We need a six-axis robot on its own pedestal, with gripper and hoses fitted, for shops that want a five-axis machining centre to run overnight. It takes blanks out of a drawer rack, loads the machine and puts the finished parts back. We expect to sell about 300 a year. The arm should carry 50 kg at the tool flange, tool included, and reach 2,061 mm to the wrist centre. It has to turn half a turn each way from straight ahead, at 180°/s. The gripper must hold parts of up to 20 kg, 25 to 55 mm across the grip, at least 380 mm out from the flange because the drawers are deep. It mustn't let go if the air fails.

The rack and the machine door are fixed, so the robot's mounting face has to sit 400 mm above the floor, and the bolted-down feet must stay inside 1.2 x 0.8 m. Keep everything under 900 kg, without the control cabinet, so that a normal shop forklift can place it. The tool flange must be ISO 9409-1-80-6-M8, because customers own grippers already. Supply is 400 V through a separate cabinet, plus 6 bar air. There's coolant mist about, so IP54.

Parts should go back to the same place within 0.05 mm. If the robot comes off its pedestal for service and goes back on, nobody should have to reteach it. I'd like the build cost below €25,000 without the cabinet. How you make it and who supplies what is up to you.

**Design reasoning**

**Where the reach comes from**

I put the shoulder 145 mm ahead of the turning axis, make the lower arm 870 and the forearm 1,025, and lift the forearm 210 above the elbow. Stretched out, that is 145 + 870 + √(1,025² + 210²) = 2,061 mm. From the floor up I call the axes S (turn), L (shoulder), U (elbow), R (roll), B (bend) and T (twist).

The shoulder sets the load. With 50 kg at the flange, 2.09 m from L, the payload alone needs 50 × 9.81 × 2.09 = 1,025 N m. I estimate the lower arm at 55 kg, the elbow with its drives at 90, the forearm at 25 and the wrist at 20. They and the hose gear bring L to about 2,900 N m. Moving the elbow drive down to the shoulder with a parallel link would take 33 kg off the elbow, but 33 × 9.81 × 0.87 is only 282 N m. That doesn't pay for a second link and its joints, so the drive sits on the elbow axis.

The castings beyond the shoulder are aluminium A356. In iron, at 2.6 times the density, the lower arm alone would gain nearly 90 kg. That would use up almost all of both L's torque and the forklift limit.

**Six drives**

All six reducers are bought cycloidal units with their own main bearings and seals, which suits the 0.05 mm and saves separate main bearings. Only the bend joint has a second, smaller bearing on its far side.

- **L:** a 28 N m motor through 139:1 gives 3,350 N m rated and 8,400 peak, against 2,900.
- **U:** an 11.5 N m motor through 145:1 gives 1,420 N m. Payload, forearm and wrist need about 960.
- **S:** this axis only accelerates. The stretched, loaded arm has about 530 kg m², so the 4,900 N m peak reaches 180°/s in 3.14 × 530 / 4,900 = 0.34 s. A 27/108 spur pair and a 34.86:1 hollow reducer make 139.4:1, so the motor runs at 4,183 rpm of its 4,500.
- **R:** the bearing decides the size. The loaded forearm puts about 720 N m across it, and the unit bears 1,764. Its drive gives 250 N m.
- **B and T:** they give 245 and 185 N m rated.

The long gripper is harder on the wrist than 50 kg at the flange. A 20 kg part held 610 mm beyond the wrist centre and 182 mm to the side is 0.64 m away and makes 125 N m. With bar, gripper and flange, B carries about 220 of its 245 and R about 210 of its 250.

Motors in the wrist would be simpler, but moving two of 4.3 kg each out there costs L another 90 N m, and each is 195 mm long behind its flange. I put all three wrist motors behind the elbow and run B's tube and T's shaft through the hollow R reducer. The T shaft is 12 mm thick and turns at 60 × 41 × 1.5 = 3,690 rpm. Free over 0.68 m it would whirl at about 3,200, so a bronze bush steadies it inside the tube. The longer span is then 0.39 m, and whirling moves above 9,000 rpm.

**Stopping after a full half turn**

A fixed block as wide as the 32 mm dog, on a 226 mm radius, would cost about 16° of travel. Instead the dog swings a hinged lever against one of two buffers, and the axis stops at ±182°. The lever and dog are 42CrMo4 at 40 HRC. The buffers are mild-steel tubes with soft caps, which hold the drive's peak torque and fold up in a strike at speed. I estimate that one takes 2.8 kJ. The stretched, loaded arm brings ½ × 530 × 3.14² = 2.6 kJ, and the motor's rotor adds about 0.7 through the gearing, so the worst strike can use a buffer up. Each buffer must take at least 2.6 + 0.7 = 3.3 kJ, plus what the drive adds while it pushes on, at a load that lever and lid can bear. L and U have steel posts with polyurethane pads, 3° beyond their range. Whether these take a full-speed strike has to be worked out before release.

**Processes for 300 a year**

At this volume and price the large pieces are sand castings, with 1.5° of basic draft and 3 mm left on machined faces. Permanent dies for ten shapes would have to be paid back over too few arms. The base is grey iron. The turning head, connector box and lid are ductile iron, because they take the stops' blows. Bores that set gear centres or lie in line are cut from a finished bore or face of an earlier set-up.

Spur gears are hobbed from 42CrMo4 bought at 30 HRC and then gas-nitrided. There is no quench to distort them, so the flanks need no grinding, which saves cost. Mitre gears are bought lapped. Brackets and guards are laser-cut, and the short shafts and cartridges are turned.

The pedestal is welded from plate and 180 x 6 square tube, which needs no pattern. In a hard stop L gives 8,400 N m and pushes sideways with up to 8,400 / 0.87 = 9.7 kN, 940 mm above the floor. Together that is 17.5 kN m. Across the short side it lifts a corner with 17.5 / (4 × 0.253) = 17 kN, shared by three M20 studs, and on the diagonal with about 20. The feet spread along the long side, where there is room.

**Cables, air and the hose**

Six cables climb through a steel tube in the middle of S and fill 45% of its 57 mm collars. The head's own cables lie in slack loops in the base, so half a turn twists them gently. The other three cross the shoulder in a service loop and run on inside the lower arm.

Air and signals reach the gripper through an outside hose. It slides 160 mm in two guides against a spring that pushes it back with 33 to 137 N. Lines through the hollow wrist would allow more turning, but the B and T gears take up the middle of the wrist.

The gripper is bought, with 25 mm of stroke a jaw. A double check valve traps its air, and springs keep 1,400 N without any. At rest, a 20 kg part then needs a friction of 196 / (2 × 1,400) = 0.07, and oily steel gives about 0.1. A smaller gripper with 500 N springs would need 196 / (2 × 500) = 0.2. The fingers have toothed vees to give more, but I can't count on the teeth for the rest. Of the 3,600 N at 6 bar the air gives 2,200, so it still opens the jaws against the springs. Whether the teeth then mark finished parts is to be tested.

**Building it and getting back in**

The S reducer is screwed to the head, and its carrier to the base from below, so base and head are joined before they go onto the pedestal. The L drive and the lower arm follow. The forearm, wrist and elbow are built on the bench and hung on as one piece, then come the harness, the hose gear and the gripper.

Two 16 mm dowels, one with a diamond head, locate the base. Each axis has a pair of 6 mm gauge holes for setting its encoder. Each reducer's grease room has an inlet on one side and an outlet on the other. A 280 x 160 hand hole in the pedestal's top reaches the harness and the S drain.

**Check against the brief**

- 300 a year: the processes suit it, but machining and assembly hours have to be worked out.
- 50 kg at the flange: met on static torque, with L at 2,900 of 3,350 N m. With the load's centre of mass up to about 250 mm in front of the flange, L carries up to 3,020, which leaves 330 if the castings weigh what I estimate. The S, L and U bearings' tilting moments are to be confirmed with the supplier.
- Reach: met, 2,061 mm.
- Half a turn each way at 180°/s: met.
- 20 kg at 380 mm: met for distance, at 435 mm from the flange, and for the arm's static torque, with B at 220 of 245 N m and R at 210 of 250. The grip on a 20 kg part in fast moves is to be tested.
- Parts of 25 to 55 mm: met; the finger faces stand 12 to 62 mm apart.
- Grip without air: met at rest on the springs alone, which need a friction of 0.07 where oily steel gives about 0.1. Missed in a hard stop of S at full reach: 4,900 / 530 × 2.67 = 25 m/s² and the weight pull with 530 N, which needs 0.19. A pressure switch that stops the arm while the check valve still holds must be added; to be tested with oily parts and in a hard stop.
- Mounting face at 400 mm: met, 20 + 350.5 + 29.5.
- Feet inside 1.2 x 0.8 m: met, 1,080 x 680 mm.
- Under 900 kg: not shown. Pedestal 212, gripper and hose gear about 28 and an estimated 570 for the arm make 810 kg; the castings' masses must be taken from the model.
- Tool flange, 400 V and 6 bar: met.
- IP54: to be tested.
- 0.05 mm: to be tested at a steady temperature, and missed once the arm warms by 2 °C, as each degree lengthens it by 1,895 × 0.0000215 = 0.041 mm.
- Refitting without reteaching: missed, as the diamond pin's 0.04 mm of play shifts the wrist by up to 0.04 / 544 × 2,061 = 0.15 mm. A probe and a gauge point in the cell, to correct this and the warming, must be added and tested.
- €25,000: not costed; every part must be priced first. Sand castings, nitrided gears, the welded pedestal and cut plate serve it.

These weak spots stay open. With the hose fitted, R and T may each turn only half a turn either way, and the controller's ranges must be cut to that. Any stop struck at speed has to be renewed. R, B and T have no hard stops and rely on the controller, whose limits must be proved on each. The long gripper cuts the part to 20 kg.

The model below still has S buffers that fall short in a full-speed strike with the arm stretched and loaded; I'll release it only when they are changed.

design.py (build123d, millimetres) builds the pieces and their assembly, and ends with product, the parts list, where each made piece names the folder of its shop programs. Its other words: bodies: what moves as one, the first standing still; joins: how the copies of a body hold; joints: a tree, each at 0 in the pose drawn; stops: copies that meet at the end of a range; couples: gears, screws, belts and cables; followers: pushed along until they touch; springs: their two ends; cables: drawn only; order: each copy with the way it comes from, and how far; show: about six seconds of the product at work; stands: false if it is held, hung or bolted down; mounted: what a wall, door or bench holds; pushed: stays until it is moved on; yearly: how many are made in a year; spec: the ratings, loads, sizes and flows of such a product; drives: what moves each axis; tools: tool points with their payload; tolerances: datums, sizes and fits that matter, by piece. Part 1 of 5:

FILE: design.py
"""Six-axis machine-tending robot, 50 kg payload and 2061 mm reach, with pedestal, dress pack and gripper.

The axes are S (turn), L (shoulder), U (elbow), R (roll), B (bend) and T (twist). Every link is drawn with the arm pointing to -x.
"""

import math
from bisect import bisect
from contextlib import contextmanager
from dataclasses import dataclass, replace
from functools import cache
from itertools import accumulate

from build123d import *


X, Y, Z = Vector(1, 0, 0), Vector(0, 1, 0), Vector(0, 0, 1)
UP = (Align.CENTER, Align.CENTER, Align.MIN)
DOWN = (Align.CENTER, Align.CENTER, Align.MAX)

# ---------------------------------------------------------------- axes and pose
PEDESTAL_H = 400
SHOULDER_X, SHOULDER_Z = -145, 540
LOWER_ARM = 870
ELBOW_RISE = 210
FOREARM = 1025
WRIST = 175
TURN, LEAN, DROP, ROLL, TWIST = 12, 27, 19, 20, 20  # S, L, U, R and T, in degrees from the home pose

FLOOR = Rot(0, 0, -TURN)
BASE = Pos(0, 0, PEDESTAL_H) * FLOOR
HEAD = Pos(0, 0, PEDESTAL_H)
LOWER = HEAD * Pos(SHOULDER_X, 0, SHOULDER_Z) * Rot(0, LEAN, 0)
FORE = LOWER * Pos(0, 0, LOWER_ARM) * Rot(0, -DROP, 0) * Pos(0, 0, ELBOW_RISE)  # on the R axis, over the U axis
ROLLED = FORE * Rot(ROLL, 0, 0)
HAND = ROLLED * Pos(-FOREARM, 0, 0)  # at the wrist centre

# ---------------------------------------------------------------- shop practice
DRAFT = 1.5
STOCK = 3  # left on a casting's faces for machining
LEAD = 0.5  # lead-in chamfer
SLIP = 0.04  # taken off a spigot that slides into its seat
PITCH = {3: 0.5, 4: 0.7, 5: 0.8, 6: 1, 8: 1.25, 10: 1.5, 12: 1.75, 16: 2, 20: 2.5}
CLEAR = {3: 3.4, 4: 4.5, 5: 5.5, 6: 6.6, 8: 9, 10: 11, 12: 13.5, 16: 17.5, 20: 22}
CORE = {3: 2.5, 4: 3.3, 5: 4.2, 6: 5, 8: 6.8, 10: 8.5, 12: 10.2, 16: 14, 20: 17.5}
CAP_HEAD = {3: 5.5, 4: 7, 5: 8.5, 6: 10, 8: 13, 10: 16, 12: 18, 16: 24, 20: 30}  # ISO 4762
CAP_KEY = {3: 2.5, 4: 3, 5: 4, 6: 5, 8: 6, 10: 8, 12: 10, 16: 14, 20: 17}
BLEND = 5  # where two walls of a casting meet
RUN_OUT = 3  # pitches of drilled hole under a blind thread


# ---------------------------------------------------------------- features
def square_to(at, way):
    """The plane through a point, facing one way along an axis."""
    return Plane(Vector(at), x_dir=Z if abs(way.X) > 0.1 else X, z_dir=way)


def on(at, way, spin=0):
    """The place of a piece whose z points that way."""
    return Location(square_to(at, way)) * Rot(0, 0, spin)


def side(y):
    """The plane of outlines in x and z; it faces -y."""
    return Plane.XZ.offset(-y)


def polar(r, angle):
    return r * math.cos(math.radians(angle)), r * math.sin(math.radians(angle))


def ring(at, way, r, count, first=0):
    """A bolt circle."""
    return tuple(square_to(at, way).from_local_coords(polar(r, first + k * 360 / count)) for k in range(count))


def grid(at, way, w, h):
    """Four points at the corners of a rectangle."""
    return tuple(square_to(at, way).from_local_coords((u * w / 2, v * h / 2)) for u, v in ((1, 1), (-1, 1), (-1, -1), (1, -1)))


@dataclass(frozen=True)
class Holes:
    """Like holes that start on a face; way points out of that face."""
    at: tuple
    way: Vector
    d: float
    depth: float
    kind: str = "plain"  # plain, tapped or reamed
    through: bool = True
    head: tuple = ()  # counterbore: diameter and depth
    fine: float = 0  # pitch of a fine thread
    jig: bool = False  # a jig's drill has a point of 118 degrees, not 140, and its reamer goes to the bottom

    @property
    def sunk(self):
        return self.head[1] if self.head else 0

    def outline(self):
        r = self.d / 2
        mouth = [(self.head[0] / 2, 0), (self.head[0] / 2, -self.head[1]), (r, -self.head[1])] if self.head else [(r, 0)]
        if self.through:
            return [(0, 0), *mouth, (r, -self.depth), (0, -self.depth)]
        core = (self.d - self.fine if self.fine else CORE[self.d]) / 2 if self.kind == "tapped" else r - 0.1 * (self.kind == "reamed")
        floor = self.depth + self.run_out()
        below = [(core, -self.depth), (core, -floor)] if self.kind != "plain" else []
        return [(0, 0), *mouth, (r, -self.depth), *dict.fromkeys(below), (0, -floor - core / math.tan(math.radians((118 if self.jig else 140) / 2)))]

    def run_out(self):
        return {"tapped": RUN_OUT * (self.fine or PITCH.get(self.d, 0)), "reamed": 0 if self.jig else 1.5, "plain": 0}[self.kind]


def tapped(at, way, size, depth, through=False, fine=0):
    return Holes(tuple(map(Vector, at)), way, size, depth, "tapped", through, fine=fine)


def reamed(at, way, d, depth, through=False, **more):
    return Holes(tuple(map(Vector, at)), way, d, depth, "reamed", through, **more)


def zero_hole(at, way):
    """Each axis has one on both of its links. They are in line in the home pose, where a two-pin gauge masters the encoder.."""
    return reamed([at], way, 6, 6, jig=True)


def passing(holes, grip, head=()):
    """The clearance holes of the piece, grip thick, that is screwed onto these tapped holes."""
    return Holes(tuple(p + holes.way * grip for p in holes.at), holes.way, CLEAR[holes.d], grip, head=head)


def behind(holes):
    """The same through holes, drilled from their other end."""
    return replace(holes, at=tuple(p - holes.way * holes.depth for p in holes.at), way=-holes.way)


def spot(place, *point):
    return (place * Pos(*point)).position


def heading(place, way=Z):
    return spot(place, way) - place.position


def moved(holes, place):
    """The holes of one piece in the coordinates of the piece that it stands on."""
    return replace(holes, at=tuple(spot(place, p) for p in holes.at), way=Vector(*map(round, heading(place, holes.way))))


def spot_faces(holes, d, above=10):
    return tuple(seat(p, holes.way, (d, 0), above=above) for p in holes.at)


@dataclass(frozen=True)
class Seat:
    """A stepped bore from a face: (diameter, depth, lead-in) for each step. A depth of 0 faces the stock off."""
    at: Vector
    way: Vector
    steps: tuple
    above: float = 10

    def outline(self):
        points, top = [(0, self.above)], self.above
        for d, depth, lead in self.steps:
            points += [(d / 2 + lead, top), (d / 2, top - lead)] if lead else [(d / 2, top)]
            points.append((d / 2, -depth))
            top = -depth
        return points + [(0, top)]


def seat(at, way, *steps, above=10):
    return Seat(Vector(at), way, tuple((*s, 0)[:3] for s in steps), above)


@dataclass(frozen=True)
class Pocket:
    """A milled rectangle with round corners. A depth of 0 faces the stock off."""
    at: Vector
    way: Vector
    w: float
    h: float
    r: float
    depth: float = 0
    above: float = 10
    spin: float = 0
    lead: float = 0


def spun(points):
    """The solid of revolution about z of an outline (r, z)."""
    with BuildPart() as solid:
        with BuildSketch(Plane.XZ):
            Polygon(*points, align=None)
        revolve(axis=Axis.Z)
    return solid.part


def milled(pocket):
    with BuildPart() as solid:
        with BuildSketch(Plane.XY.offset(-pocket.depth)) as floor:
            (SlotOverall(pocket.w, pocket.h) if 2 * pocket.r == pocket.h else RectangleRounded(pocket.w, pocket.h, pocket.r))
        extrude(amount=pocket.depth + pocket.above)
        if pocket.lead:
            extrude(Pos(0, 0, -pocket.lead) * floor.sketch_local, pocket.lead, taper=-45)
    return solid.part


def machined(feature):
    """What a seat, a pocket or a set of holes takes out of a piece."""
    if isinstance(feature, Pocket):
        return [on(feature.at, feature.way, feature.spin) * milled(feature)]
    cutter = spun(feature.outline())
    return [on(p, feature.way) * cutter for p in (feature.at if isinstance(feature, Holes) else [feature.at])]


def machine(*features):
    """Cuts features into the piece that is being built."""
    add([cutter for feature in features for cutter in machined(feature)], mode=Mode.SUBTRACT)


@dataclass(frozen=True)
class Round:
    """A turned piece from z = start up: (diameter, length) of each step, outside and inside."""
    outside: tuple
    inside: tuple = ()
    lead: float = LEAD
    start: float = 0

    @property
    def length(self):
        return sum(length for _, length in self.outside)

    def flank(self, steps, out):
        """One side of the section, with a lead-in on every edge that stands out."""
        points, z = [], self.start
        for k, (d, length) in enumerate(steps):
            low, high = (min(self.lead, out * (d - steps[n][0]) / 4) if 0 <= n < len(steps) else self.lead for n in (k - 1, k + 1))
            r = d / 2
            points += [(r - out * low, z), (r, z + low)] if low > 0.2 and d else [(r, z)]
            points += [(r, z + length - high), (r - out * high, z + length)] if high > 0.2 and d else [(r, z + length)]
            z += length
        return points

    def outline(self):
        return self.flank(self.outside, 1) + self.flank(self.inside or ((0, self.length),), -1)[::-1]


def turned(shape):
    """Revolves a turned section into the piece that is being built."""
    add(spun(shape.outline()))


def hull(*circles):
    """The outline of a belt round circles (u, v, r), taken anticlockwise; a negative r is a hollow."""
    touch = []
    for (u0, v0, r0), (u1, v1, r1) in zip(circles, circles[1:] + circles[:1]):
        angle = math.atan2(v1 - v0, u1 - u0) - math.acos((r0 - r1) / math.hypot(u1 - u0, v1 - v0))
        normal = Vector(math.cos(angle), math.sin(angle))
        touch.append((Vector(u0, v0) + normal * r0, Vector(u1, v1) + normal * r1))
    edges = []
    for (a, b), (c, _) in zip(touch, touch[1:] + touch[:1]):
        edges += [Edge.make_line(a, b), Edge.make_tangent_arc(b, b - a, c)]
    return Face(Wire(edges))


def outline(*corners):
    """A polygon (u, v, r), taken anticlockwise, with each corner rounded."""
    circles = []
    for before, (u, v, r), after in zip(corners[-1:] + corners[:-1], corners, corners[1:] + corners[:1]):
        a, b = (Vector(before[0] - u, before[1] - v).normalized(), Vector(after[0] - u, after[1] - v).normalized())
        centre = Vector(u, v) + (a + b).normalized() * r / math.sin(math.radians(a.get_angle(b)) / 2)
        circles.append((centre.X, centre.Y, math.copysign(r, b.cross(a).Z)))
    return hull(*circles)


def frame(u0, u1, v0, v1, r):
    return (u0, v0, r), (u1, v0, r), (u1, v1, r), (u0, v1, r)


def oblong(u0, u1, v0, v1, r):
    return outline(*frame(u0, u1, v0, v1, r))


def disc(u, v, r):
    return Face(Wire.make_circle(r, Plane((u, v, 0))))


def pad(plane, face, height, edge=0, draft=DRAFT):
    """A drafted boss on a plane, with a round top edge. A negative height grows it backward."""
    way = plane.z_dir * math.copysign(1, height)
    base = plane * face if height > 0 else -(plane * face)
    with BuildPart() as boss:
        extrude(base, abs(height), dir=way, taper=draft)
        if edge:
            fillet(boss.faces().sort_by(Axis(plane.origin, way))[-1].edges(), edge)
    return boss.part


def cone(at, way, *stations, edge=0):
    """A cast round through stations (radius, distance), with rounded steps."""
    with BuildPart() as solid:
        with BuildSketch(Plane.XZ) as section:
            Polygon((0, stations[0][1]), *stations, (0, stations[-1][1]), align=None)
            if edge:
                fillet([v for v in section.vertices() if v.X > 0 and v.Y != stations[0][1]], edge)
        revolve(axis=Axis.Z)
    return on(at, way) * solid.part


def gabled(plane, u0, u1, reach):
    """The room between two faces u0 and u1 of a pattern that lean in from its parting. On the plane, u runs across them and v along the pull."""
    rise = reach * math.tan(math.radians(DRAFT))
    with BuildPart() as room:
        with BuildSketch(plane):
            Polygon((u0 - rise, 0), (u0, -reach), (u1, -reach), (u1 + rise, 0), (u1, reach), (u0, reach), align=None)
        extrude(amount=1000, both=True)
    return room.part


# ---------------------------------------------------------------- sheet
SLIT = 0.15


@dataclass(frozen=True)
class Plate:
    """A laser-cut blank from z = 0 up: its corners (x, y, r), holes (x, y, d), tapped holes (x, y, size) and windows."""
    t: float
    corners: tuple
    holes: tuple = ()
    taps: tuple = ()
    windows: tuple = ()
    slits: tuple = ()  # (x, from y, to y), one kerf wide

    def blank(self):
        with BuildSketch() as flat:
            add(outline(*self.corners))
            for window in self.windows:
                add(outline(*window), mode=Mode.SUBTRACT)
            for x, y, d in self.holes + self.taps:
                add(disc(x, y, d / 2), mode=Mode.SUBTRACT)
            for x, y0, y1 in self.slits:
                with Locations((x, (y0 + y1) / 2)):
                    Rectangle(SLIT, y1 - y0, mode=Mode.SUBTRACT)
        return flat.sketch


@dataclass(frozen=True)
class Angle:
    """A bracket of one bend. Its foot lies along -x on z = 0, and its leg stands up with its outside on x = 0."""
    t: float
    width: float
    foot: float
    leg: float
    radius: float  # inside the bend
    foot_holes: Holes
    leg_holes: Holes
    corner: float = 6


def folded(angle):
    """Builds a bracket into the piece that is being built."""
    with BuildPart() as bracket:
        with BuildSketch(Plane.XZ) as section:
            Polygon((0, 0), (0, angle.leg), (-angle.t, angle.leg), (-angle.t, angle.t), (-angle.foot, angle.t), (-angle.foot, 0), align=None)
            fillet(section.vertices().sort_by_distance((0, 0, 0))[0], angle.radius + angle.t)
            fillet(section.vertices().sort_by_distance((-angle.t, angle.t, 0))[0], angle.radius)
        extrude(amount=angle.width / 2, both=True)
        fillet(bracket.edges().filter_by(Axis.Z).group_by(Axis.X)[0] + bracket.edges().filter_by(Axis.X).group_by(Axis.Z)[-1], angle.corner)
        machine(angle.foot_holes, angle.leg_holes)
    add(bracket.part)


# ---------------------------------------------------------------- sculpted bodies
def section(x, y0, y1, z0, z1, n, slope, mid):
    """The outline across X at x: y0 to y1 wide at height mid, z0 to z1 high. n: 2 an ellipse, 6 nearly square. Both halves lean in from mid by slope, the draft."""
    y, half, edges = (y0 + y1) / 2, (y1 - y0) / 2, []
    for high in (z1 - mid, z0 - mid):
        lean = min(slope * abs(high), 0.6 * half)
        turns = [k * math.pi / 400 for k in range(401)]
        rise = [abs(math.sin(t)) ** (2 / n) if 0 < k < 400 else 0 for k, t in enumerate(turns)]
        fine = [Vector(x, y + (half - lean * r) * math.copysign(abs(math.cos(t)) ** (2 / n), math.cos(t)), mid + high * r) for t, r in zip(turns, rise)]
        run = [0, *accumulate((b - a).length for a, b in zip(fine, fine[1:]))]
        spots = [(bisect(run, s := run[-1] * k / 12) - 1, s) for k in range(1, 12)]
        points = [fine[0], *(fine[i] + (fine[i + 1] - fine[i]) * ((s - run[i]) / (run[i + 1] - run[i])) for i, s in spots), fine[-1]]
        ways = [Vector(0, -lean, way * high).normalized() * (run[-1] / 12) for way in (1, -1)]
        edges.append(Edge.make_spline(points, ways, parameters=list(range(13)), scale=False))
    return Wire(edges)


def rounded(row, depth, how, mid):
    """Rows that close an end over depth: a "dome", or a "barrel" about the pull."""
    x, y0, y1, z0, z1, n = row
    y, out = (y0 + y1) / 2, []
    for f in (0.12, 0.2, 0.3, 0.4, 0.5, 0.6, 0.7, 0.8, 0.87, 0.93, 0.97, 0.99, 1):
        fz = f if how == "dome" else 1 - (1 - f) ** 4 * 1.3
        out.append((x + depth * (1 - math.sqrt(1 - f * f)), y + (y0 - y) * f, y + (y1 - y) * f, mid + (z0 - mid) * fz, mid + (z1 - mid) * fz, n))
    return out


def even(rows):
    """Rows at even steps, on curves that pass through the given ones and never overshoot them."""
    steps = [math.hypot(b[0] - a[0], max(abs(v - u) for u, v in zip(a[1:5], b[1:5]))) for a, b in zip(rows, rows[1:])]
    rates = [[(v - u) / h for u, v in zip(a, b)] for a, b, h in zip(rows, rows[1:], steps)]
    slopes = [rates[0], *([2 * p * q / (p + q) if p * q > 0 else 0 for p, q in zip(a, b)] for a, b in zip(rates, rates[1:])), rates[-1]]
    out, count = [], min(max(round(sum(steps) / 15), 14), 44)
    for i in range(count):
        s, k = i * sum(steps) / (count - 1), 0
        while k < len(steps) - 1 and s > steps[k]:
            s, k = s - steps[k], k + 1
        t, h = s / steps[k], steps[k]
        out.append([(1 + 2 * t) * (1 - t) ** 2 * a + t * (1 - t) ** 2 * h * p + t * t * (3 - 2 * t) * b + t * t * (t - 1) * h * q for a, b, p, q in zip(rows[k], rows[k + 1], slopes[k], slopes[k + 1])])
    return out


def body(rows, at, mid=0, start=None, end=None, draft=DRAFT):
    """A smooth solid along X of the plane at, through rows (x, y0, y1, z0, z1, n), parted at z = mid. start and end, (depth, how), close an end."""
    first = rounded(rows[0], start[0], start[1], mid) if start else [rows[0]]
    last = rounded(rows[-1], -end[0], end[1], mid)[::-1] if end else [rows[-1]]
    rows = even([*first, *rows[1:-1], *last])
    near = [(rows[max(k - 1, 0)], rows[min(k + 1, len(rows) - 1)]) for k in range(len(rows))]
    steep = [min(math.hypot(1, max(abs(b[1] - a[1]), abs(b[2] - a[2])) / (b[0] - a[0])), 4) for a, b in near]
    return Solid.make_loft([at * section(*row, math.tan(math.radians(draft)) * s, mid) for row, s in zip(rows, steep)])


# ---------------------------------------------------------------- teeth and keys
PRESSURE_ANGLE = math.radians(20)
BACKLASH, MITRE_PLAY, SPLINE_PLAY = 0.04, 0.03, 0.01  # taken off a tooth of each mate
SPLINE = 0.5  # module of the splines
# The spur gears are cut from steel that is bought hardened and tempered to 30 HRC, and are gas-nitrided last, at 510 C and with no quench, so that their flanks stay as they were hobbed.
# They run in grease at 460 MPa of contact stress rated and 730 peak, where a nitrided flank bears 1000. No machine here grinds teeth


def tooth_half(module, teeth, r, thinner):
    """Half the angle that an involute tooth takes at radius r."""
    base = module * teeth / 2 * math.cos(PRESSURE_ANGLE)
    slant = math.acos(min(base / r, 1))
    return (math.pi / 2 - thinner / module) / teeth + math.tan(PRESSURE_ANGLE) - PRESSURE_ANGLE - math.tan(slant) + slant


def toothed(module, teeth, thinner=BACKLASH):
    """The outline of a spur gear, with a tooth on +x."""
    root, tip = module * (teeth / 2 - 1.25), module * (teeth / 2 + 1)
    radii, edges = (root, (root + tip) / 2, tip), []
    for k in range(teeth):
        rising, falling, after = ([Vector(*polar(r, 360 * (k + n) / teeth + way * math.degrees(tooth_half(module, teeth, r, thinner)))) for r in radii] for n, way in ((0, -1), (0, 1), (1, -1)))
        edges += [Edge.make_three_point_arc(*rising), Edge.make_line(rising[2], falling[2]), Edge.make_three_point_arc(*falling[::-1]), Edge.make_line(falling[0], after[0])]
    return Face(Wire(edges))


def gaps(module, teeth, low, high, thinner=BACKLASH):
    """What the hob takes out of a blank between two heights."""
    with BuildPart() as cut:
        with BuildSketch(Plane.XY.offset(low)):
            Circle(module * (teeth / 2 + 2))
            add(toothed(module, teeth, thinner), mode=Mode.SUBTRACT)
        extrude(amount=high - low)
    return cut.part


def socket_corners(teeth):
    """The corners of a broached inner spline."""
    minor, major = SPLINE * (teeth / 2 - 0.9), SPLINE * (teeth / 2 + 1.15)
    half = [math.degrees(tooth_half(SPLINE, teeth, r, -SPLINE_PLAY)) for r in (minor, major - SPLINE, major)]
    flank = list(zip((minor, major - SPLINE, major), half))
    return [polar(r, 360 * k / teeth + a) for k in range(teeth) for r, a in [(r, -a) for r, a in flank] + flank[::-1]]


def splined(teeth, low, high):
    with BuildPart() as cut:
        with BuildSketch(Plane.XY.offset(low)):
            Polygon(*socket_corners(teeth), align=None)
        extrude(amount=high - low)
    return cut.part


@dataclass(frozen=True)
class Key:
    """A DIN 6885 A key, on the +x side of a shaft along z."""
    w: float
    h: float
    length: float
    in_shaft: float
    in_hub: float

    @property
    def name(self):
        return f"Key {self.w}x{self.h}x{self.length}"

    def slot(self, d, z):
        return Pocket(Vector(d / 2, 0, z), X, self.length, self.w, self.w / 2, self.in_shaft, 1)

    def place(self, d, z):
        return on((d / 2 - self.in_shaft, 0, z), X)

    def way(self, d, low, high):
        """What the broach takes out of a hub."""
        return Solid.make_box(d / 2 + self.in_hub, self.w, high - low, Plane((0, -self.w / 2, low)))


KEY_3, KEY_4, KEY_6, KEY_8 = Key(3, 3, 16, 1.8, 1.4), Key(4, 4, 14, 2.5, 1.8), Key(6, 6, 25, 3.5, 2.8), Key(8, 7, 40, 4, 3.3)


@dataclass(frozen=True)
class Gear:
    """A turned blank with teeth between two heights."""
    module: float
    teeth: int
    blank: Round
    low: float
    high: float
    key: Key = None
    bore: float = 0

    @property
    def keyway_end(self):
        """In a blind bore the keyway stops short, and leaves room for its chips."""
        (_, depth), (last, _) = self.blank.inside[0], self.blank.inside[-1]
        return self.blank.length if last else depth - 7


def tip(module, teeth):
    return module * (teeth + 2)


def hobbed(gear):
    """Builds a gear into the piece that is being built."""
    turned(gear.blank)
    add(gaps(gear.module, gear.teeth, gear.low, gear.high), mode=Mode.SUBTRACT)
    if gear.key:
        add(gear.key.way(gear.bore, 0, gear.keyway_end), mode=Mode.SUBTRACT)


# ---------------------------------------------------------------- standard parts
BUTTON_HEAD = {3: (5.7, 1.65, 2), 5: (9.5, 2.75, 3), 6: (10.5, 3.3, 4), 8: (14, 4.4, 5)}  # ISO 7380: diameter, height, key
BEARINGS = {"6001": (12, 28, 8), "6004": (20, 42, 12), "6201": (12, 32, 10), "6802": (15, 24, 5), "6804": (20, 32, 7), "6806": (30, 42, 7),
            "6810": (50, 65, 7), "6816": (80, 100, 10), "6901": (12, 24, 6), "6909": (45, 68, 12)}
INNER_RING = 0.32  # of a bearing's section
SEAL_W = 8
SHIM_T = 1  # nominal; picked at assembly in steps of 0.02, for the backlash and the contact of a mitre pair
WASHERS = {"M5": (5.3, 15, 1), "M6": (6.4, 11, 0.7), "M12": (13, 24, 2.5), "M16": (17, 30, 3), "M20": (21, 37, 3)}  # the M6 is a toothed washer, drawn flat
CIRCLIPS = {12: (11.5, 1, 1.8, 3.3), 20: (19, 1.2, 2.6, 4), 30: (28.6, 1.5, 3.5, 5)}  # DIN 471: groove, thickness, width, lug
SNAP_RING, SNAP_GROOVE = (24, 1, 1.75), (24.6, 1.1)  # type SB for bores, without lugs: bore, thickness, width; its groove's diameter and width
NUTS = {20: (30, 18)}  # ISO 4032: flats, height
PLUG_L = 8  # DIN 906 M10x1, which seals in its taper thread; drawn straight
SHANK_PRESS = {6: 0.02, 8: 0.02, 16: 0.03}  # of a stepped dowel's shank, r6, in its H7 hole
DIAMOND_LAND, DIAMOND_WAIST = 0.2, 0.8  # of a diamond pin's diameter; with the slip on its head it takes up 0.1 either way
STANDOFF_H, STANDOFF_FLATS = 10, 5.5
TERMINAL_T, TERMINAL_L, TERMINAL_WIRE_Z = 1, 20, 4  # ring terminal M6


def hexagon(flats, low, high):
    with BuildPart() as prism:
        with BuildSketch(Plane.XY.offset(low)):
            RegularPolygon(flats / 2, 6, major_radius=False)
        extrude(amount=high - low)
    return prism.part


def make_sleeve(bore, outside, length):
    with BuildPart() as sleeve:
        Cylinder(outside / 2, length, align=UP)
        Hole(bore / 2)
    return sleeve.part


def grooved(outside, *grooves):
    """Cuts grooves (diameter, from, to) into the piece that is being built."""
    for d, low, high in grooves:
        add(Pos(0, 0, low) * make_sleeve(d, outside, high - low), mode=Mode.SUBTRACT)


@cache
def make_cap_screw(d, length):
    with BuildPart() as screw:
        Cylinder(CAP_HEAD[d] / 2, d, align=UP)
        Cylinder(d / 2, length, align=DOWN)
        add(hexagon(CAP_KEY[d], d / 2, d), mode=Mode.SUBTRACT)
    return screw.part


@cache
def make_button_screw(d, length):
    head, height, key = BUTTON_HEAD[d]
    with BuildPart() as screw:
        add(spun([(0, -length), (d / 2, -length), (d / 2, 0), (head / 2, 0), (head / 2, 0.15 * height), (0.4 * head, 0.6 * height), (0.22 * head, height), (0, height)]))
        add(hexagon(key, 0.4 * height, height), mode=Mode.SUBTRACT)
    return screw.part


@cache
def make_washer(size):
    return make_sleeve(*WASHERS[size])


@cache
def make_shim(bore, outside):
    return make_sleeve(bore + 0.1, outside, SHIM_T)


@cache
def make_nut(d):
    flats, height = NUTS[d]
    with BuildPart() as nut:
        add(hexagon(flats, 0, height))
        Hole(d / 2)
    return nut.part


@cache
def make_earth_terminal():
    with BuildPart() as terminal:
        Cylinder(6, TERMINAL_T, align=UP)
        Box(TERMINAL_L, 5, TERMINAL_T, align=(Align.MIN, Align.CENTER, Align.MIN))
        with Locations(on((TERMINAL_L, 0, TERMINAL_WIRE_Z), X)):
            Cylinder(3.5, 10, align=DOWN)
        Hole(3.2)
    return terminal.part


@cache
def make_pin(d, length):
    with BuildPart() as pin:
        turned(Round(((d, length),), lead=0.1 * d))
    return pin.part


@cache
def make_stepped_pin(d, length, head):
    """Its shank is pressed into one piece, and the other slips over its head.."""
    with BuildPart() as pin:
        turned(Round(((d + SHANK_PRESS[d], length - head), (d - SLIP, head)), lead=0.1 * d))
    return pin.part


@cache
def make_diamond_pin(d, length, head):
    """Its head bears on two lands, on +y and -y, and gives way along x to the round pin or spigot that it works with.."""
    land, waist = DIAMOND_LAND * d, DIAMOND_WAIST * d
    with BuildPart() as pin:
        add(make_stepped_pin(d, length, head))
        with BuildSketch(Plane.XY.offset(length - head)):
            Circle(d)
            Polygon((waist / 2, 0), (land / 2, d / 2), (-land / 2, d / 2), (-waist / 2, 0), (-land / 2, -d / 2), (land / 2, -d / 2), align=None, mode=Mode.SUBTRACT)
        extrude(amount=head, mode=Mode.SUBTRACT)
    return pin.part


@cache
def make_pull_dowel(d, length, head=0):
    """ISO 8735: it is drawn out of a blind hole by its thread. One with a diamond head goes in head first."""
    with BuildPart() as pin:
        add(Pos(0, 0, length) * Rot(180, 0, 0) * make_diamond_pin(d, length, head) if head else make_pin(d, length))
        machine(tapped([(0, 0, length)], Z, 4, d))
    return pin.part


@cache
def make_inner_ring(name):
    bore, outside, width = BEARINGS[name]
    return make_sleeve(bore, bore + INNER_RING * (outside - bore), width)


@cache
def make_outer_ring(name):
    bore, outside, width = BEARINGS[name]
    return make_sleeve(bore + INNER_RING * (outside - bore) + 0.6, outside, width)


@cache
def make_floating_ring(name, inner):
    """A ring of a bearing that floats in its bore, so that only the balls keep the outer ring. Their row is drawn as one with the inner ring."""
    bore, outside, width = BEARINGS[name]
    with BuildPart() as race:
        add(make_inner_ring(name) if inner else make_outer_ring(name))
        with Locations((0, 0, width / 2)):
            Torus((bore + outside) / 4, width / 4 + (0 if inner else 0.05), mode=Mode.ADD if inner else Mode.SUBTRACT)
    return race.part


@cache
def make_seal(bore, outside, width=SEAL_W):
    """Its air face lies on z = 0."""
    with BuildPart() as seal:
        add(spun([(bore / 2 + 1, 0), (outside / 2, 0), (outside / 2, width), (outside / 2 - 2, width), (outside / 2 - 2, 2), (bore / 2 + 3, 2), (bore / 2 + 3, width - 1), (bore / 2, width - 1), (bore / 2, width - 2), (bore / 2 + 1, width - 4)]))
    return seal.part


@cache
def make_circlip(d):
    groove, t, width, lug = CIRCLIPS[d]
    with BuildPart() as clip:
        with BuildSketch():
            Circle(groove / 2 + width)
            with Locations((0, groove / 2 + lug / 2)):
                Rectangle(3 * lug, lug)
            Circle(groove / 2, mode=Mode.SUBTRACT)
            with Locations((0, groove / 2)):
                Rectangle(lug, 3 * lug, mode=Mode.SUBTRACT)
        extrude(amount=t)
    return clip.part


@cache
def make_snap_ring():
    """It bears on a thin bearing's outer ring only.."""
    bore, t, width = SNAP_RING
    with BuildPart() as clip:
        with BuildSketch():
            Circle(SNAP_GROOVE[0] / 2)
            Circle(SNAP_GROOVE[0] / 2 - width, mode=Mode.SUBTRACT)
            with Locations((0, bore / 2)):
                Rectangle(3 * width, 3 * width, mode=Mode.SUBTRACT)
        extrude(amount=t)
    return clip.part


def clip_groove(d, z):
    """Diameter and ends of the groove for a circlip that begins at z."""
    groove, t, *_ = CIRCLIPS[d]
    return groove, z - 0.05, z + t + 0.05


@cache
def make_key(key):
    with BuildPart() as bar:
        with BuildSketch():
            SlotOverall(key.length, key.w)
        extrude(amount=key.h)
    return bar.part


@cache
def make_grease_plug():
    with BuildPart() as plug:
        Cylinder(5, PLUG_L, align=DOWN)
        add(hexagon(5, -4, 0), mode=Mode.SUBTRACT)
    return plug.part


def grease_port(at, way, depth, through=True):
    """Every reducer has its inlet on one side and its outlet on the other. Its room is filled after assembly: first until grease stands at the vent, which is then plugged, and then until it stands at the outlet."""
    return tapped([at], way, 10, depth, through, fine=1)


def grease_way(port, length):
    """The drilled passage that runs on from a blind port."""
    return Holes(port.at, port.way, 6, length, through=False)


@cache
def make_standoff():
    with BuildPart() as standoff:
        add(hexagon(STANDOFF_FLATS, 0, STANDOFF_H))
        Hole(1.5)
    return standoff.part


# ---------------------------------------------------------------- servo motors inside
PILOT_H, COLLAR_H = 3, 4
SOCKET_L, SOCKET_THREAD = 22, 8


@dataclass(frozen=True)
class Plug:
    """A keyed circular connector, which screws onto its socket."""
    name: str
    what: str
    size: float
    pitch: float
    length: float
    cable: float
    grams: float

    @property
    def width(self):
        """Of the block that carries its socket on a motor."""
        return max(self.size + 3, 26)


LARGE_PLUG = Plug("Large power plug", "motor power and brake plug, 630 V 70 A", 40, 1.5, 60, 15, 260)  # its cable: 4 x 4 mm2 and a brake pair, screened
POWER_PLUG = Plug("Power plug", "motor power and brake plug, 630 V 30 A", 23, 1, 40, 10, 90)
TRUNK_PLUG = Plug("Trunk plug", "power and brake plug, 22 pins, 630 V 30 A", 40, 1.5, 60, 18, 280)
ENCODER_PLUG = Plug("Encoder plug", "encoder plug, 12 pins", 17, 1, 40, 7, 45)
SIGNAL_PLUG = Plug("Signal plug", "encoder plug, 19 pins", 23, 1, 40, 12, 90)
SENSOR_PLUG = Plug("Sensor plug", "field-bus and sensor plug, 5 pins, 24 V 4 A", 12, 1, 40, 6, 20)
PLUGS = (LARGE_PLUG, POWER_PLUG, TRUNK_PLUG, ENCODER_PLUG, SIGNAL_PLUG, SENSOR_PLUG)


@dataclass(frozen=True)
class Servo:
    """The flange's face lies on z = 0, the shaft points up and the sockets stand on +x."""
    size: str
    name: str
    kg: float
    flange: float
    plate: float
    pilot: float
    bolt: int
    bolt_r: float
    shaft: float
    shaft_l: float
    end_thread: int
    key: Key
    lengths: tuple  # stator, brake, encoder
    power: Plug = POWER_PLUG
    seal: float = 0  # outside diameter of the lip seal in its pilot, if it comes with one

    @property
    def plugs(self):
        return self.power, ENCODER_PLUG

    @property
    def holes(self):
        return tapped(ring((0, 0, 0), -Z, self.bolt_r, 4, 45), -Z, self.bolt, 2 * self.bolt)

    @property
    def end_hole(self):
        return tapped([(0, 0, self.shaft_l)], Z, self.end_thread, 2.5 * self.end_thread)

    @property
    def key_z(self):
        return (self.shaft_l + COLLAR_H) / 2

    @property
    def bearing(self):
        return self.shaft + 6, 2 * self.shaft + 6, self.shaft / 2

    def socket(self, plug):
        """The face that a plug seats on; it looks toward the flange."""
        stator, brake, encoder = self.lengths
        y, z = (plug.width / 2, stator + brake) if plug == self.power else (-plug.width / 2, stator + brake + encoder)
        return Pos(self.flange / 2 + plug.width / 2, y, SOCKET_L - z)

    def section(self):
        with BuildSketch() as octagon:
            Rectangle(self.flange - 4, self.flange - 4)
            across = 2 * self.bolt_r - CAP_HEAD[self.bolt] - 6
            Rectangle(across, across, rotation=45, mode=Mode.INTERSECT)
            fillet(octagon.vertices(), self.flange / 10)
        return octagon.sketch


BIG = Servo("Large", "AC servo motor 400 V 4.4 kW, 28 N m rated, 71 N m peak, 4500 rpm at most, with thermal protector, 24 V brake and absolute encoder", 25, 180, 18, 114.3, 12, 100, 28, 65, 8, KEY_8, (150, 60, 45), LARGE_PLUG)
MID = Servo("Elbow", "AC servo motor 400 V 2 kW, 11.5 N m rated, 32 N m peak, 4500 rpm at most, with thermal protector, 24 V brake and absolute encoder", 11, 130, 12, 110, 8, 72.5, 24, 55, 8, KEY_8, (110, 45, 30))
SMALL = Servo("Wrist", "AC servo motor 400 V 1 kW, 3.2 N m rated, 9.5 N m peak, 5000 rpm at most, with FKM shaft seal, thermal protector, 24 V brake and absolute encoder", 4.3, 80, 8, 70, 6, 45, 19, 40, 6, KEY_6, (120, 45, 30), seal=40)
ROTOR_SHARE = 0.55  # of the flange's size


def socket_block(servo, plug):
    with BuildPart() as block:
        with Locations(servo.socket(plug) * Pos(plug.width / 2, 0, 0)):
            Box(plug.width + servo.flange / 4, plug.width, SOCKET_L, align=(Align.MAX, Align.CENTER, Align.MAX))
        fillet(block.edges().filter_by(Axis.Z).group_by(Axis.X)[-1], plug.width / 3)
        with Locations(servo.socket(plug)):
            Cylinder(plug.size / 2, SOCKET_THREAD, align=UP)
    return block.part


@cache
def make_stator(servo):
    collar, race, width = servo.bearing
    with BuildPart() as stator:
        with BuildSketch():
            RectangleRounded(servo.flange, servo.flange, servo.flange / 10)
        extrude(amount=-servo.plate)
        extrude(servo.section(), -servo.lengths[0])
        Cylinder(servo.pilot / 2 - SLIP / 2, PILOT_H, align=UP)
        room = servo.lengths[0] - COLLAR_H - width
        machine(seat((0, 0, -servo.lengths[0]), -Z, (ROTOR_SHARE * servo.flange + 1, room), (race, room + width), (collar + 1, servo.lengths[0] + PILOT_H)), passing(servo.holes, servo.plate))
        if servo.seal:
            machine(seat((0, 0, PILOT_H), Z, (servo.seal, PILOT_H + COLLAR_H)))
    return stator.part


@cache
def make_motor_seal(servo):
    """Its lip runs on the shaft's collar, and keeps the gear room's grease from the bearing and the brake."""
    with BuildPart() as seal:
        add(Pos(0, 0, -COLLAR_H) * make_seal(servo.bearing[0], servo.seal, PILOT_H + COLLAR_H))
    return seal.part


@cache
def make_motor_bearing(servo):
    collar, race, width = servo.bearing
    with BuildPart() as bearing:
        turned(Round(((race - 0.1, width - 0.2),), ((collar + 0.1, width - 0.2),), 0, 0.1 - COLLAR_H - width))
    return bearing.part


@cache
def make_rotor(servo):
    collar, _, width = servo.bearing
    stator, brake, encoder = servo.lengths
    tail, neck = brake + encoder / 2 + 4, 2 * COLLAR_H + width + 2
    with BuildPart() as rotor:
        turned(Round(((collar, tail), (ROTOR_SHARE * servo.flange, stator - neck), (collar, neck), (servo.shaft, servo.shaft_l - COLLAR_H)), start=COLLAR_H - stator - tail))
        machine(servo.key.slot(servo.shaft, servo.key_z), servo.end_hole)
    return rotor.part


@cache
def make_brake(servo):
    stator, brake, _ = servo.lengths
    with BuildPart() as housing:
        extrude(Pos(0, 0, -stator) * servo.section(), -brake)
        chamfer(housing.faces().sort_by(Axis.Z)[-1].edges() + housing.faces().sort_by(Axis.Z)[0].edges(), 1.5)
        add(socket_block(servo, servo.power))
        Hole(servo.bearing[0] / 2 + 0.5, stator + brake)
    return housing.part


@cache
def make_encoder(servo):
    stator, brake, encoder = servo.lengths
    with BuildPart() as cap:
        with Locations((0, 0, -stator - brake)):
            Cylinder(0.4 * servo.flange, encoder, align=DOWN)
        fillet(cap.edges().sort_by(Axis.Z)[0], encoder / 5)
        add(socket_block(servo, ENCODER_PLUG))
        with Locations((0, 0, -stator - brake)):
            Cylinder(servo.bearing[0] / 2 + 0.5, encoder / 2 + 1, align=DOWN, mode=Mode.SUBTRACT)
    return cap.part


@cache
def make_plug(kind):
    size, length = kind.size, kind.length
    with BuildPart() as plug:
        turned(Round(((size + 4, 16), (size - 1, length - 24), (1.5 * kind.cable, 8)), ((size, SOCKET_THREAD + 1), (0, length - SOCKET_THREAD - 1))))
    return plug.part


# ---------------------------------------------------------------- cycloidal reducers
@dataclass(frozen=True)
class Reducer:
    """The case's mounting face lies on z = 0, and the carrier's output face looks up."""
    size: str
    name: str
    kg: float
    ratio: float
    flange: tuple  # diameter and thickness
    pilot: tuple  # diameter and length
    barrel: tuple  # diameter of the case beyond its flange, and its height over the mounting face
    output: tuple  # diameter and height of the carrier
    case_bolts: tuple  # size, count, radius
    output_holes: tuple
    bore: tuple  # of the carrier, from its back
    sleeve: Round  # the input
    sleeve_holes: tuple = ()
    keyed: tuple = ()  # the input's key, bore, and the ends of its keyway

    @property
    def holes(self):
        size, count, r = self.case_bolts
        return tapped(ring((0, 0, 0), Z, r, count, 180 / count), Z, size, round(2.25 * size))


def output_ring(z, size, count, r, depth, first=0):
    return tapped(ring((0, 0, z), Z, r, count, first), Z, size, depth)


S_WHEEL_CIRCLE = 56  # the screws' heads pass the bearing that is already on the wheel
S_WHEEL_HOLES = tapped(ring((0, 0, -96), -Z, S_WHEEL_CIRCLE, 6), -Z, 6, 10, True)
R_WHEEL_CIRCLE = 32
R_WHEEL_HOLES = tapped(ring((0, 0, -55), -Z, R_WHEEL_CIRCLE, 6), -Z, 5, 10, True)
FOREARM_HOLES = output_ring(61, 10, 12, 53, 27, 15)
FOREARM_GRIP = 66
S_UNIT = Reducer("S", "hollow cycloidal reducer 200C, 34.86:1, 1960 N m rated, sealed, with main bearings", 55, 34.86, (347, 25), (310, 12), (300, 80), (260, 100), (12, 12, 164),
                 (output_ring(100, 16, 12, 102, 28, 15),), ((81, 74), (75, 38)), Round(((76 - SLIP, 3), (124, 10), (80, 146)), ((70, 159),), start=-99), (S_WHEEL_HOLES,))
L_UNIT = Reducer("L", "cycloidal reducer 380N, 139:1, 3720 N m rated, sealed, with main bearings and input gear", 42, 139, (295, 28), (255, 18), (250, 50), (222, 80), (10, 16, 138),
                 (output_ring(80, 16, 12, 88, 28, 15),), ((46, 10), (27, 62), (12, 26)), Round(((45, 70), (26, 60)), ((28, 62), (9, 15), (14, 53)), start=-80), keyed=(KEY_8, 28, -80, -18))
U_UNIT = Reducer("U", "cycloidal reducer 160N, 145:1, 1600 N m rated, sealed, with main bearings and input gear", 22, 145, (238, 25), (202, 15), (198, 46), (178, 70), (8, 16, 110),
                 (output_ring(70, 12, 12, 72, 24, 15),), ((25, 62), (12, 23)), Round(((45, 62), (24, 128)), ((24, 52), (9, 15), (14, 123)), start=-145), keyed=(KEY_8, 24, -145, -93))
R_UNIT = Reducer("R", "hollow cycloidal reducer 50C, 32.54:1, 490 N m rated, sealed, with main bearings for 1764 N m, 3528 N m in a stop", 14.6, 32.54, (222, 20), (182, 12), (176, 46), (132, 61), (8, 12, 102),
                 (passing(replace(FOREARM_HOLES, way=-Z), FOREARM_GRIP), seat((0, 0, -5), -Z, (133, 0), above=7)), ((48, 32), (59, 11), (48, 30)),
                 Round(((50 - SLIP, 3), (80, 10), (47, 65.1), (58, 10.8), (47, 19.1)), ((38, 108),), start=-58), (R_WHEEL_HOLES,))
CHEEK_HOLES, FLANGE_HOLES = output_ring(44, 8, 6, 33, 14), output_ring(44, 6, 6, 32, 13, 30)
FLANGE_DOWELS = reamed(ring((0, 0, 44), Z, 40, 2, 75), Z, 6, 8)
W_UNIT = Reducer("Wrist", "cycloidal reducer 25N, 41:1, 245 N m rated, sealed, with main bearings and input gear", 3.8, 41, (133, 16), (113, 10), (110, 32), (94, 44), (5, 12, 61.5),
                 (CHEEK_HOLES, FLANGE_HOLES, FLANGE_DOWELS), ((32, 10), (23, 20), (50, 24)), Round(((22, 37),), ((12, 37),), start=-17), keyed=(KEY_4, 12, -17, 20))
INPUT_BEARING = Round(((31.9, 8),), ((22.1, 8),), 0, -8)


def main_bearing(unit, play=0):
    """The ring by which the case holds the carrier."""
    return Pos(0, 0, 4 - play) * make_sleeve(unit.output[0] - 4, unit.output[0] + 8 + 2 * play, unit.barrel[1] - 10 + 2 * play)


@cache
def make_reducer_case(unit):
    (flange, grip), (pilot, depth), (barrel, height) = unit.flange, unit.pilot, unit.barrel
    with BuildPart() as case:
        turned(Round(((pilot - SLIP, depth), (flange, grip), (barrel, height - grip)), ((unit.output[0] + 0.2, depth + height),), 1, -depth))
        add(main_bearing(unit, 0.1), mode=Mode.SUBTRACT)
        machine(passing(unit.holes, grip))
    return case.part


@cache
def make_reducer_carrier(unit):
    (d, height), back = unit.output, unit.pilot[1]
    with BuildPart() as carrier:
        turned(Round(((d - SLIP, back + height),), unit.bore, start=-back))
        add(main_bearing(unit))
        machine(*unit.output_holes)
    return carrier.part


@cache
def make_reducer_input(unit):
    with BuildPart() as sleeve:
        turned(unit.sleeve)
        machine(*unit.sleeve_holes)
        if unit.keyed:
            key, *way = unit.keyed
            add(key.way(*way), mode=Mode.SUBTRACT)
    return sleeve.part


@cache
def make_input_bearing():
    with BuildPart() as bearing:
        turned(INPUT_BEARING)
    return bearing.part


# ---------------------------------------------------------------- mitre gears
MITRE_MODULE = 2


@dataclass(frozen=True)
class Mitre:
    """It stands on a shim, which lies on z = 0; its apex is on +z and a tooth on +x."""
    teeth: int
    apex: float
    face: float
    hub: float
    bore: float
    grip: float  # where the bore ends
    key: Key


SMALL_MITRE = Mitre(20, 32, 8, 28, 12, 18, KEY_4)
CROSS_MITRE = Mitre(36, 64, 12, 36, 12, 18, KEY_4)
RING_MITRE = Mitre(36, 56, 12, 48, 30, 19, KEY_3)


@cache
def make_mitre(gear):
    r, lean = MITRE_MODULE * gear.teeth / 2, math.sqrt(0.5)
    slant, virtual = r / lean, gear.teeth / lean
    toe = 1 - gear.face / slant

    def on_cone(rise, share=1, across=0):
        """A point so far above the pitch cone at the heel, drawn toward the apex."""
        return Vector((r + rise * lean) * share, across * share, gear.apex - (r - rise * lean) * share)

    rim = [on_cone(-2 * MITRE_MODULE), on_cone(MITRE_MODULE), on_cone(MITRE_MODULE, toe), on_cone(-2 * MITRE_MODULE, toe)]
    well = min(rim[3].X - 1, gear.bore / 2 + 7)
    flank = []
    for rise in (-1.25, -0.5, 0.25, 1.1):
        radius = slant + rise * MITRE_MODULE
        half = math.pi / virtual - tooth_half(MITRE_MODULE, virtual, radius, MITRE_PLAY)
        flank.append((radius * math.cos(half) - slant, radius * math.sin(half)))
    near, far = ([on_cone(rise, share, across) for rise, across in flank + [(rise, -across) for rise, across in flank[::-1]]] for share in (toe - 0.1, 1.1))
    sides = [(near[k - 1], near[k], far[k], far[k - 1]) for k in range(len(near))]
    gap = Solid(Shell([Face(Wire.make_polygon(corners)) for corners in (near, far, *sides)])).fix()
    with BuildPart() as mitre:
        add(spun([(gear.bore / 2, SHIM_T + LEAD), (gear.bore / 2 + LEAD, SHIM_T), (gear.hub / 2, SHIM_T), (gear.hub / 2, rim[0].Z), *((p.X, p.Z) for p in rim),
                  (well, rim[3].Z), (well, gear.grip), (gear.bore / 2, gear.grip)]))
        add([Rot(0, 0, (k + 0.5) * 360 / gear.teeth) * gap for k in range(gear.teeth)], mode=Mode.SUBTRACT)
        add(gear.key.way(gear.bore, 0, gear.grip), mode=Mode.SUBTRACT)
    return mitre.part


# ---------------------------------------------------------------- pedestal: a weldment of plate and box section
TOP_STOCK, TOP_T, FOOT_T = 30, 29.5, 20  # the top is ground flat after welding
RIM_BEVEL = 1  # takes the cut edge off both rims of the top and the feet
LEG, LEG_WALL, LEG_X, LEG_PITCH = 180, 6, -65, 400  # LEG_X: the middle of the four legs
LEG_H = PEDESTAL_H - TOP_T - FOOT_T
TIE, TIE_WALL, TIE_Z = 100, 5, 200
TIE_L = LEG_PITCH - LEG
STUDS, STUD_L = ((-300, -500), (-300, -365), (-160, -450)), 55
BASE_BOLTS = ((166, -248), (166, 248), (82, 270), (-168, 270), (-262, 248), (-262, -248), (-168, -270), (82, -270))
BASE_HOLES = tapped([(x, y, 0) for x, y in BASE_BOLTS], Z, 20, TOP_T, True)
BASE_DOWELS = reamed([(-43, y, 0) for y in (-272, 272)], Z, 16, 20, jig=True)  # keep the taught points when the robot is refitted
TOP_PLATE = Plate(TOP_STOCK, frame(-372, 236, -345, 345, 15), windows=(frame(-120, 160, -80, 80, 40),))  # the hand hole reaches the harness and the S drain
FOOT_PLATE = Plate(FOOT_T, frame(-340, -90, -540, -100, 10), tuple((x, y, 24) for x, y in STUDS))


def rims(plate):
    return [edge for face in plate.faces().filter_by(Axis.Z) for edge in face.outer_wire().edges()]


@cache
def make_top_plate():
    with BuildPart() as plate:
        extrude(TOP_PLATE.blank(), TOP_T)
        chamfer(rims(plate), RIM_BEVEL)
        machine(*(moved(holes, Pos(0, 0, TOP_T)) for holes in (BASE_HOLES, BASE_DOWELS)))
    return plate.part


@cache
def make_foot():
    with BuildPart() as foot:
        extrude(FOOT_PLATE.blank(), FOOT_T)
        chamfer(rims(foot), RIM_BEVEL)
    return foot.part


@cache
def make_stud():
    """A bonded anchor; only what stands above the floor is drawn."""
    with BuildPart() as stud:
        turned(Round(((20, STUD_L),), start=-STUD_L))
    return stud.part


def vent(size, wall, length):
    """Lets the air out of a closed section while it is welded.."""
    return Holes((Vector(size / 2, 0, length - 40),), X, 6, wall)


def box_section(size, wall, length):
    with BuildPart() as tube:
        with BuildSketch():
            RectangleRounded(size, size, 2 * wall)
            RectangleRounded(size - 2 * wall, size - 2 * wall, wall, mode=Mode.SUBTRACT)
        extrude(amount=length)
        machine(vent(size, wall, length))
    return tube.part


@cache
def make_leg():
    return box_section(LEG, LEG_WALL, LEG_H)


@cache
def make_tie():
    return box_section(TIE, TIE_WALL, TIE_L)


# ---------------------------------------------------------------- base: grey iron, parted under its foot
FOOT_H, FOOT_R, FOOT_SEAT = 31, 30, 28
SKIRT = ((20, (-254, 194, -242, 242, 120)), (176, (-190, 190, -190, 190, 180)))  # height, and outline there
UNDERSIDE = ((-STOCK, (-231, 170, -218, 218, 100)), (66, (-212, 166, -203, 203, 120)))
SKIRT_RIB = ((128, 226, 20), (96, 160, 16))  # x, y and radius at the foot and at the rim
S_MOUNT = 190  # underside of the turning head
S_FLOOR = S_MOUNT - S_UNIT.output[1]
WELL_R, WELL_FLOOR, BOSS_R, BOSS_Z = 174, 96, 120, 58
BOX_X, BOX_HALF, BOX_LOW, BOX_TOP, BOX_L = 200, 108, 6, 140, 125
BOX_MID = (BOX_LOW + BOX_TOP) / 2
CABLE_Z = 38
TUBE_END, TUBE_D, TUBE_BORE, TUBE_TOP = 65, 70, 59, 358
S_PLACE = on((0, 0, S_MOUNT), -Z)
BOX_SEAT_Z, BOX_SEAT_W = 85, 140  # four screws of class 12.9 and two hardened dowels lead the S stop's blow into the base
BOX_HOLES = tapped(grid((BOX_X, 0, BOX_SEAT_Z), X, 54, BOX_SEAT_W), X, 12, 21)
BOX_DOWELS = reamed([(BOX_X, k * BOX_SEAT_W / 2, BOX_SEAT_Z) for k in (-1, 1)], X, 16, 20)
S_DRAIN = grease_port((-42, 0, BOSS_Z), -Z, S_FLOOR - BOSS_Z)  # under the S reducer, so that new grease passes right through it
DRAIN_SLOT = Pocket(Vector(S_DRAIN.at[0].X, 0, S_FLOOR), Z, 14, 12, 5, 3, 0)  # joins it to the carrier's bore
S_ZERO_ANGLE = -72
BASE_ZERO = zero_hole((*polar(199, S_ZERO_ANGLE), 164), Vector(*polar(1, S_ZERO_ANGLE)))
FOOT_HOLES = passing(BASE_HOLES, FOOT_SEAT)

CARRIER_HOLES = passing(moved(S_UNIT.output_holes[0], S_PLACE), S_FLOOR - BOSS_Z)
CABLE_SLOT = Pocket(Vector(BOX_X, 0, CABLE_Z), X, 130, 36, 18, 40, 1, 90)
DRAINS = Holes(ring((0, 0, WELL_FLOOR), Z, 152, 4, 45), Z, CLEAR[8], WELL_FLOOR - UNDERSIDE[1][0])  # drain the well, and hold the casting on the mill
BOX_FACE = Pocket(Vector(BOX_X, 0, 76), X, 190, 250, 10, above=12)
BASE_CUTS = (
    Pocket(Vector(-45, 0, 0), -Z, 520, 620, 10), seat((0, 0, BOSS_Z), -Z, (2 * BOSS_R - 4, 0), above=6), CARRIER_HOLES, S_DRAIN, replace(BASE_DOWELS, way=-Z, depth=FOOT_H, through=True),
    seat((0, 0, WELL_FLOOR), Z, (S_UNIT.output[0], WELL_FLOOR - S_FLOOR, 1), (TUBE_END, WELL_FLOOR - BOSS_Z, 1), above=0), DRAIN_SLOT,
    *spot_faces(FOOT_HOLES, 42), FOOT_HOLES,
    BOX_FACE, CABLE_SLOT, BOX_HOLES, BOX_DOWELS)


def tapering(*levels):
    """A ruled solid through rounded rectangles, each at its height."""
    with BuildPart() as solid:
        loft([Pos(0, 0, z) * oblong(*size) for z, size in levels], ruled=True)
    return solid.part


@cache
def base_casting():
    parting = Plane.XY.offset(-STOCK)
    (foot_z, _), (rim_z, _) = SKIRT
    with BuildPart() as base:
        add(pad(parting, hull(*((x, y, FOOT_R) for x, y in BASE_BOLTS)), FOOT_H + STOCK, 6, 3))
        add(tapering(*SKIRT))
        fillet(base.edges(Select.NEW).filter_by_position(Axis.Z, FOOT_H - 1, FOOT_H + 1).filter_by(lambda e: e.center().X < 150), 5)
        for hand in (1, -1):
            loft([Pos(0, 0, z) * disc(x, hand * y, r) for z, (x, y, r) in zip((foot_z, rim_z - 12), SKIRT_RIB)])
        add(pad(parting, oblong(100, BOX_X + 2 * STOCK, -BOX_HALF - 8, BOX_HALF + 8, 12), BOX_TOP + 10, 5))
        add(cone((0, 0, 0), -Z, (WELL_R + 3, -rim_z - 1), (WELL_R, -WELL_FLOOR), edge=BLEND), mode=Mode.SUBTRACT)
    return base.part


@cache
def base_core():
    with BuildPart() as room:
        add(tapering(*UNDERSIDE))
        add(cone((0, 0, 0), Z, (BOSS_R, BOSS_Z - STOCK), (BOSS_R + 10, WELL_FLOOR)), mode=Mode.SUBTRACT)
    return room.part


@cache
def make_base():
    with BuildPart() as base:
        add(base_casting())
        add(base_core(), mode=Mode.SUBTRACT)
        for cut in (DRAINS, *BASE_CUTS, BASE_ZERO):
            machine(cut)
    return base.part


# The six cables lie loose in the tube, 3 mm apart. Each has over a metre between the gland and its first clamp on the head, so half a turn of S twists it by less than 180 degrees a metre.
BASE_CABLES = {  # diameter, place across the slot, and place in the harness tube
    "head encoders": (8, -54, (-10, -21)), "user lines": (22, -34, (8, -14)), "elbow encoders": (12, -12, (19, 3)),
    "elbow power": (18, 8, (5, 17)), "L power": (15, 29, (-14, 12)), "S power": (15, 49, (-15, -6))}
GLAND_PLACE = on((BOX_X - 19, 0, CABLE_Z), X, -90)
GLAND_W, GLAND_H = CABLE_SLOT.w + 5, CABLE_SLOT.h + 3  # the slot squeezes the rubber onto the cables
GLAND = Plate(8, frame(-GLAND_W / 2, GLAND_W / 2, -GLAND_H / 2, GLAND_H / 2, CABLE_SLOT.r + 1), tuple((y, 0, d) for d, y, _ in BASE_CABLES.values()),
              slits=tuple((y, 0, GLAND_H / 2 + 1) for _, y, _ in BASE_CABLES.values()))


@cache
def make_cable_gland():
    """Grips the harness where it enters the base."""
    with BuildPart() as gland:
        extrude(GLAND.blank(), GLAND.t)
    return gland.part


TUBE_FOOT, TUBE_SHOULDER = 28, 6
TUBE_L = TUBE_TOP - S_FLOOR + TUBE_FOOT
COLLAR_SEAT = (61, 10)  # diameter and depth, in each end of the tube
HARNESS_TUBE = Round(((TUBE_END + 0.05, TUBE_FOOT), (TUBE_D - 1, TUBE_SHOULDER), (TUBE_END, TUBE_L - TUBE_FOOT - TUBE_SHOULDER)),
                     (COLLAR_SEAT, (TUBE_BORE, TUBE_L - 2 * COLLAR_SEAT[1]), COLLAR_SEAT), 0.8)


@cache
def make_harness_tube():
    """Stands in the base and keeps the harness off the turning gears.."""
    with BuildPart() as tube:
        turned(HARNESS_TUBE)
    return tube.part


TUBE_COLLAR = Round(((COLLAR_SEAT[0] + 0.1, 9), (TUBE_END - 1, 4)), ((57, 11), (TUBE_BORE, 2)), 0.8, -9)


@cache
def make_tube_collar():
    """One in each end keeps the harness off the tube's steel rim."""
    with BuildPart() as collar:
        turned(TUBE_COLLAR)
    return collar.part


# ---------------------------------------------------------------- connector box: ductile iron, for it carries the S stop
BOX_END, BOX_WALL, BOX_SIDE = BOX_X + BOX_L, 12, 20
LID_T, LID_SPIGOT, LID_PLAY, PANEL_T = 12, 10, 0.05, 4  # the lid's spigot stands in the box's mouth and takes the stop's blow
LID_HOLES = tapped(grid((BOX_END - 50, 0, BOX_TOP), Z, 78, 2 * BOX_HALF - 18), Z, 8, 17)
PANEL_HOLES = tapped(grid((BOX_END, 0, BOX_MID), X, 80, 2 * BOX_HALF - 18), X, 5, 10)
MEDIA_X, MEDIA_Z = 245, 62
MEDIA_HOLES = tapped([(MEDIA_X - 28, -BOX_HALF, MEDIA_Z + z) for z in (-32, 32)], -Y, 6, 10)
# Bulkheads: M12 x 1 feed-throughs mount in M16 x 1.5, and push-in unions for 8 mm tube in M16 x 1.
BULKHEAD, BULKHEAD_FLATS, BULKHEAD_PITCH, PANEL_NUT_T = 16, 19, {"Coupler": 1.5, "Air coupler": 1}, {1.5: 2.8, 1: 2.5}
COUPLERS = ("Coupler", "Coupler", "Air coupler", "Air coupler", "Coupler")  # field bus, signals, air, exhaust, 24 V
WALL_PORTS = tuple(Vector(x, -BOX_HALF, z) for x, z in ((298, 116), (270, 116), (298, 88), (270, 88), (284, 62)))
WALL_COUPLERS = [tapped([p for p, name in zip(WALL_PORTS, COUPLERS) if name == kind], -Y, BULKHEAD, 32, True, pitch) for kind, pitch in BULKHEAD_PITCH.items()]
BOX_BOLTS = passing(BOX_HOLES, BOX_WALL + 5)
EARTH_HOLE = tapped([(BOX_X + BOX_BOLTS.depth, 0, 88)], X, 6, BOX_BOLTS.depth, True)
EARTH_PLACE = on(EARTH_HOLE.at[0], X, -90)
GASKET_T, GASKET_W, GASKET_SEAT = 2, 4.5, 1.6  # lid and panel land on metal, and squeeze their gaskets by a fifth
MOUTH = Pocket(Vector(BOX_X + BOX_L / 2 + 2, 0, BOX_TOP - GASKET_SEAT), Z, BOX_L - 2 * BOX_WALL - 4, 2 * (BOX_HALF - BOX_SIDE), 16, 22, 1, lead=LEAD)
GASKET_SEATS = {
    "Lid gasket": Pocket(MOUTH.at + Z * GASKET_SEAT, Z, MOUTH.w + 2 * GASKET_W, MOUTH.h + 2 * GASKET_W, MOUTH.r + GASKET_W, GASKET_SEAT, 1),
    "Panel gasket": Pocket(Vector(BOX_END, 0, BOX_MID), X, 122, 184, 14, GASKET_SEAT, 1)}
BOX_CUTS = (
    Pocket(Vector(BOX_X, 0, BOX_MID), -X, 160, 250, 10), replace(CABLE_SLOT, way=-X, depth=24), replace(BOX_DOWELS, way=-X, depth=12.5),
    Pocket(Vector(BOX_END, 0, BOX_MID), X, 160, 250, 10), Pocket(Vector(BOX_END, 0, BOX_MID), X, 100, 174, 10, 22, 1), *spot_faces(BOX_BOLTS, 20, 20), BOX_BOLTS, PANEL_HOLES,
    Pocket(Vector(BOX_X + BOX_L / 2, 0, BOX_TOP), Z, 160, 250, 10), LID_HOLES, *GASKET_SEATS.values(), MOUTH, *spot_faces(EARTH_HOLE, 42, 8), EARTH_HOLE,
    Pocket(Vector(BOX_X + BOX_L / 2, -BOX_HALF, BOX_MID), -Y, 160, 160, 10), MEDIA_HOLES, *WALL_COUPLERS)


def mouth_outline(x, grow):
    """The box's mouth about that x, so much wider on each side."""
    return oblong(x - MOUTH.w / 2 - grow, x + MOUTH.w / 2 + grow, -MOUTH.h / 2 - grow, MOUTH.h / 2 + grow, MOUTH.r + grow)


@cache
def box_casting():
    """Parted at its bottom, and open at the top."""
    height = BOX_TOP + STOCK - BOX_LOW
    grow = STOCK - 1 + height * math.tan(math.radians(DRAFT))
    with BuildPart() as box:
        add(pad(Plane.XY.offset(BOX_LOW), oblong(BOX_X - grow, BOX_END + grow, -BOX_HALF - grow, BOX_HALF + grow, 10), height))
        add(pad(Plane.XY.offset(BOX_TOP + STOCK), mouth_outline(MOUTH.at.X, 1 - STOCK), 8 - height, 5), mode=Mode.SUBTRACT)
    return box.part


@cache
def make_connector_box():
    with BuildPart() as box:
        add(box_casting())
        machine(*BOX_CUTS)
    return box.part


def flat(holes, place, d=None):
    """Holes (x, y, d) of the plate at that place."""
    return tuple((round(p.X, 2), round(p.Y, 2), d or CLEAR[holes.d]) for p in moved(holes, place.inverse()).at)


BOARD_L, BOARD_W, BOARD_T, BOARD_INSET = 90, 60, 1.6, 4
LID_PLACE = Pos(MOUTH.at.X, 0, BOX_TOP)
BOARD_PLACE = LID_PLACE * Rot(180, 0, 0) * Pos(0, 0, LID_SPIGOT + STANDOFF_H)
BOARD_HOLES = tapped(grid((0, 0, 0), Z, BOARD_L - 2 * BOARD_INSET, BOARD_W - 2 * BOARD_INSET), Z, 3, STANDOFF_H, True)
CELL_X, CELL_Y = 26, 15  # the plus end of the AA cell's holder
CELL_PEGS = Holes((Vector(CELL_X - 2.75, CELL_Y - 6, BOARD_T), Vector(CELL_X - 49.25, CELL_Y + 6, BOARD_T)), Z, 2.65, BOARD_T)
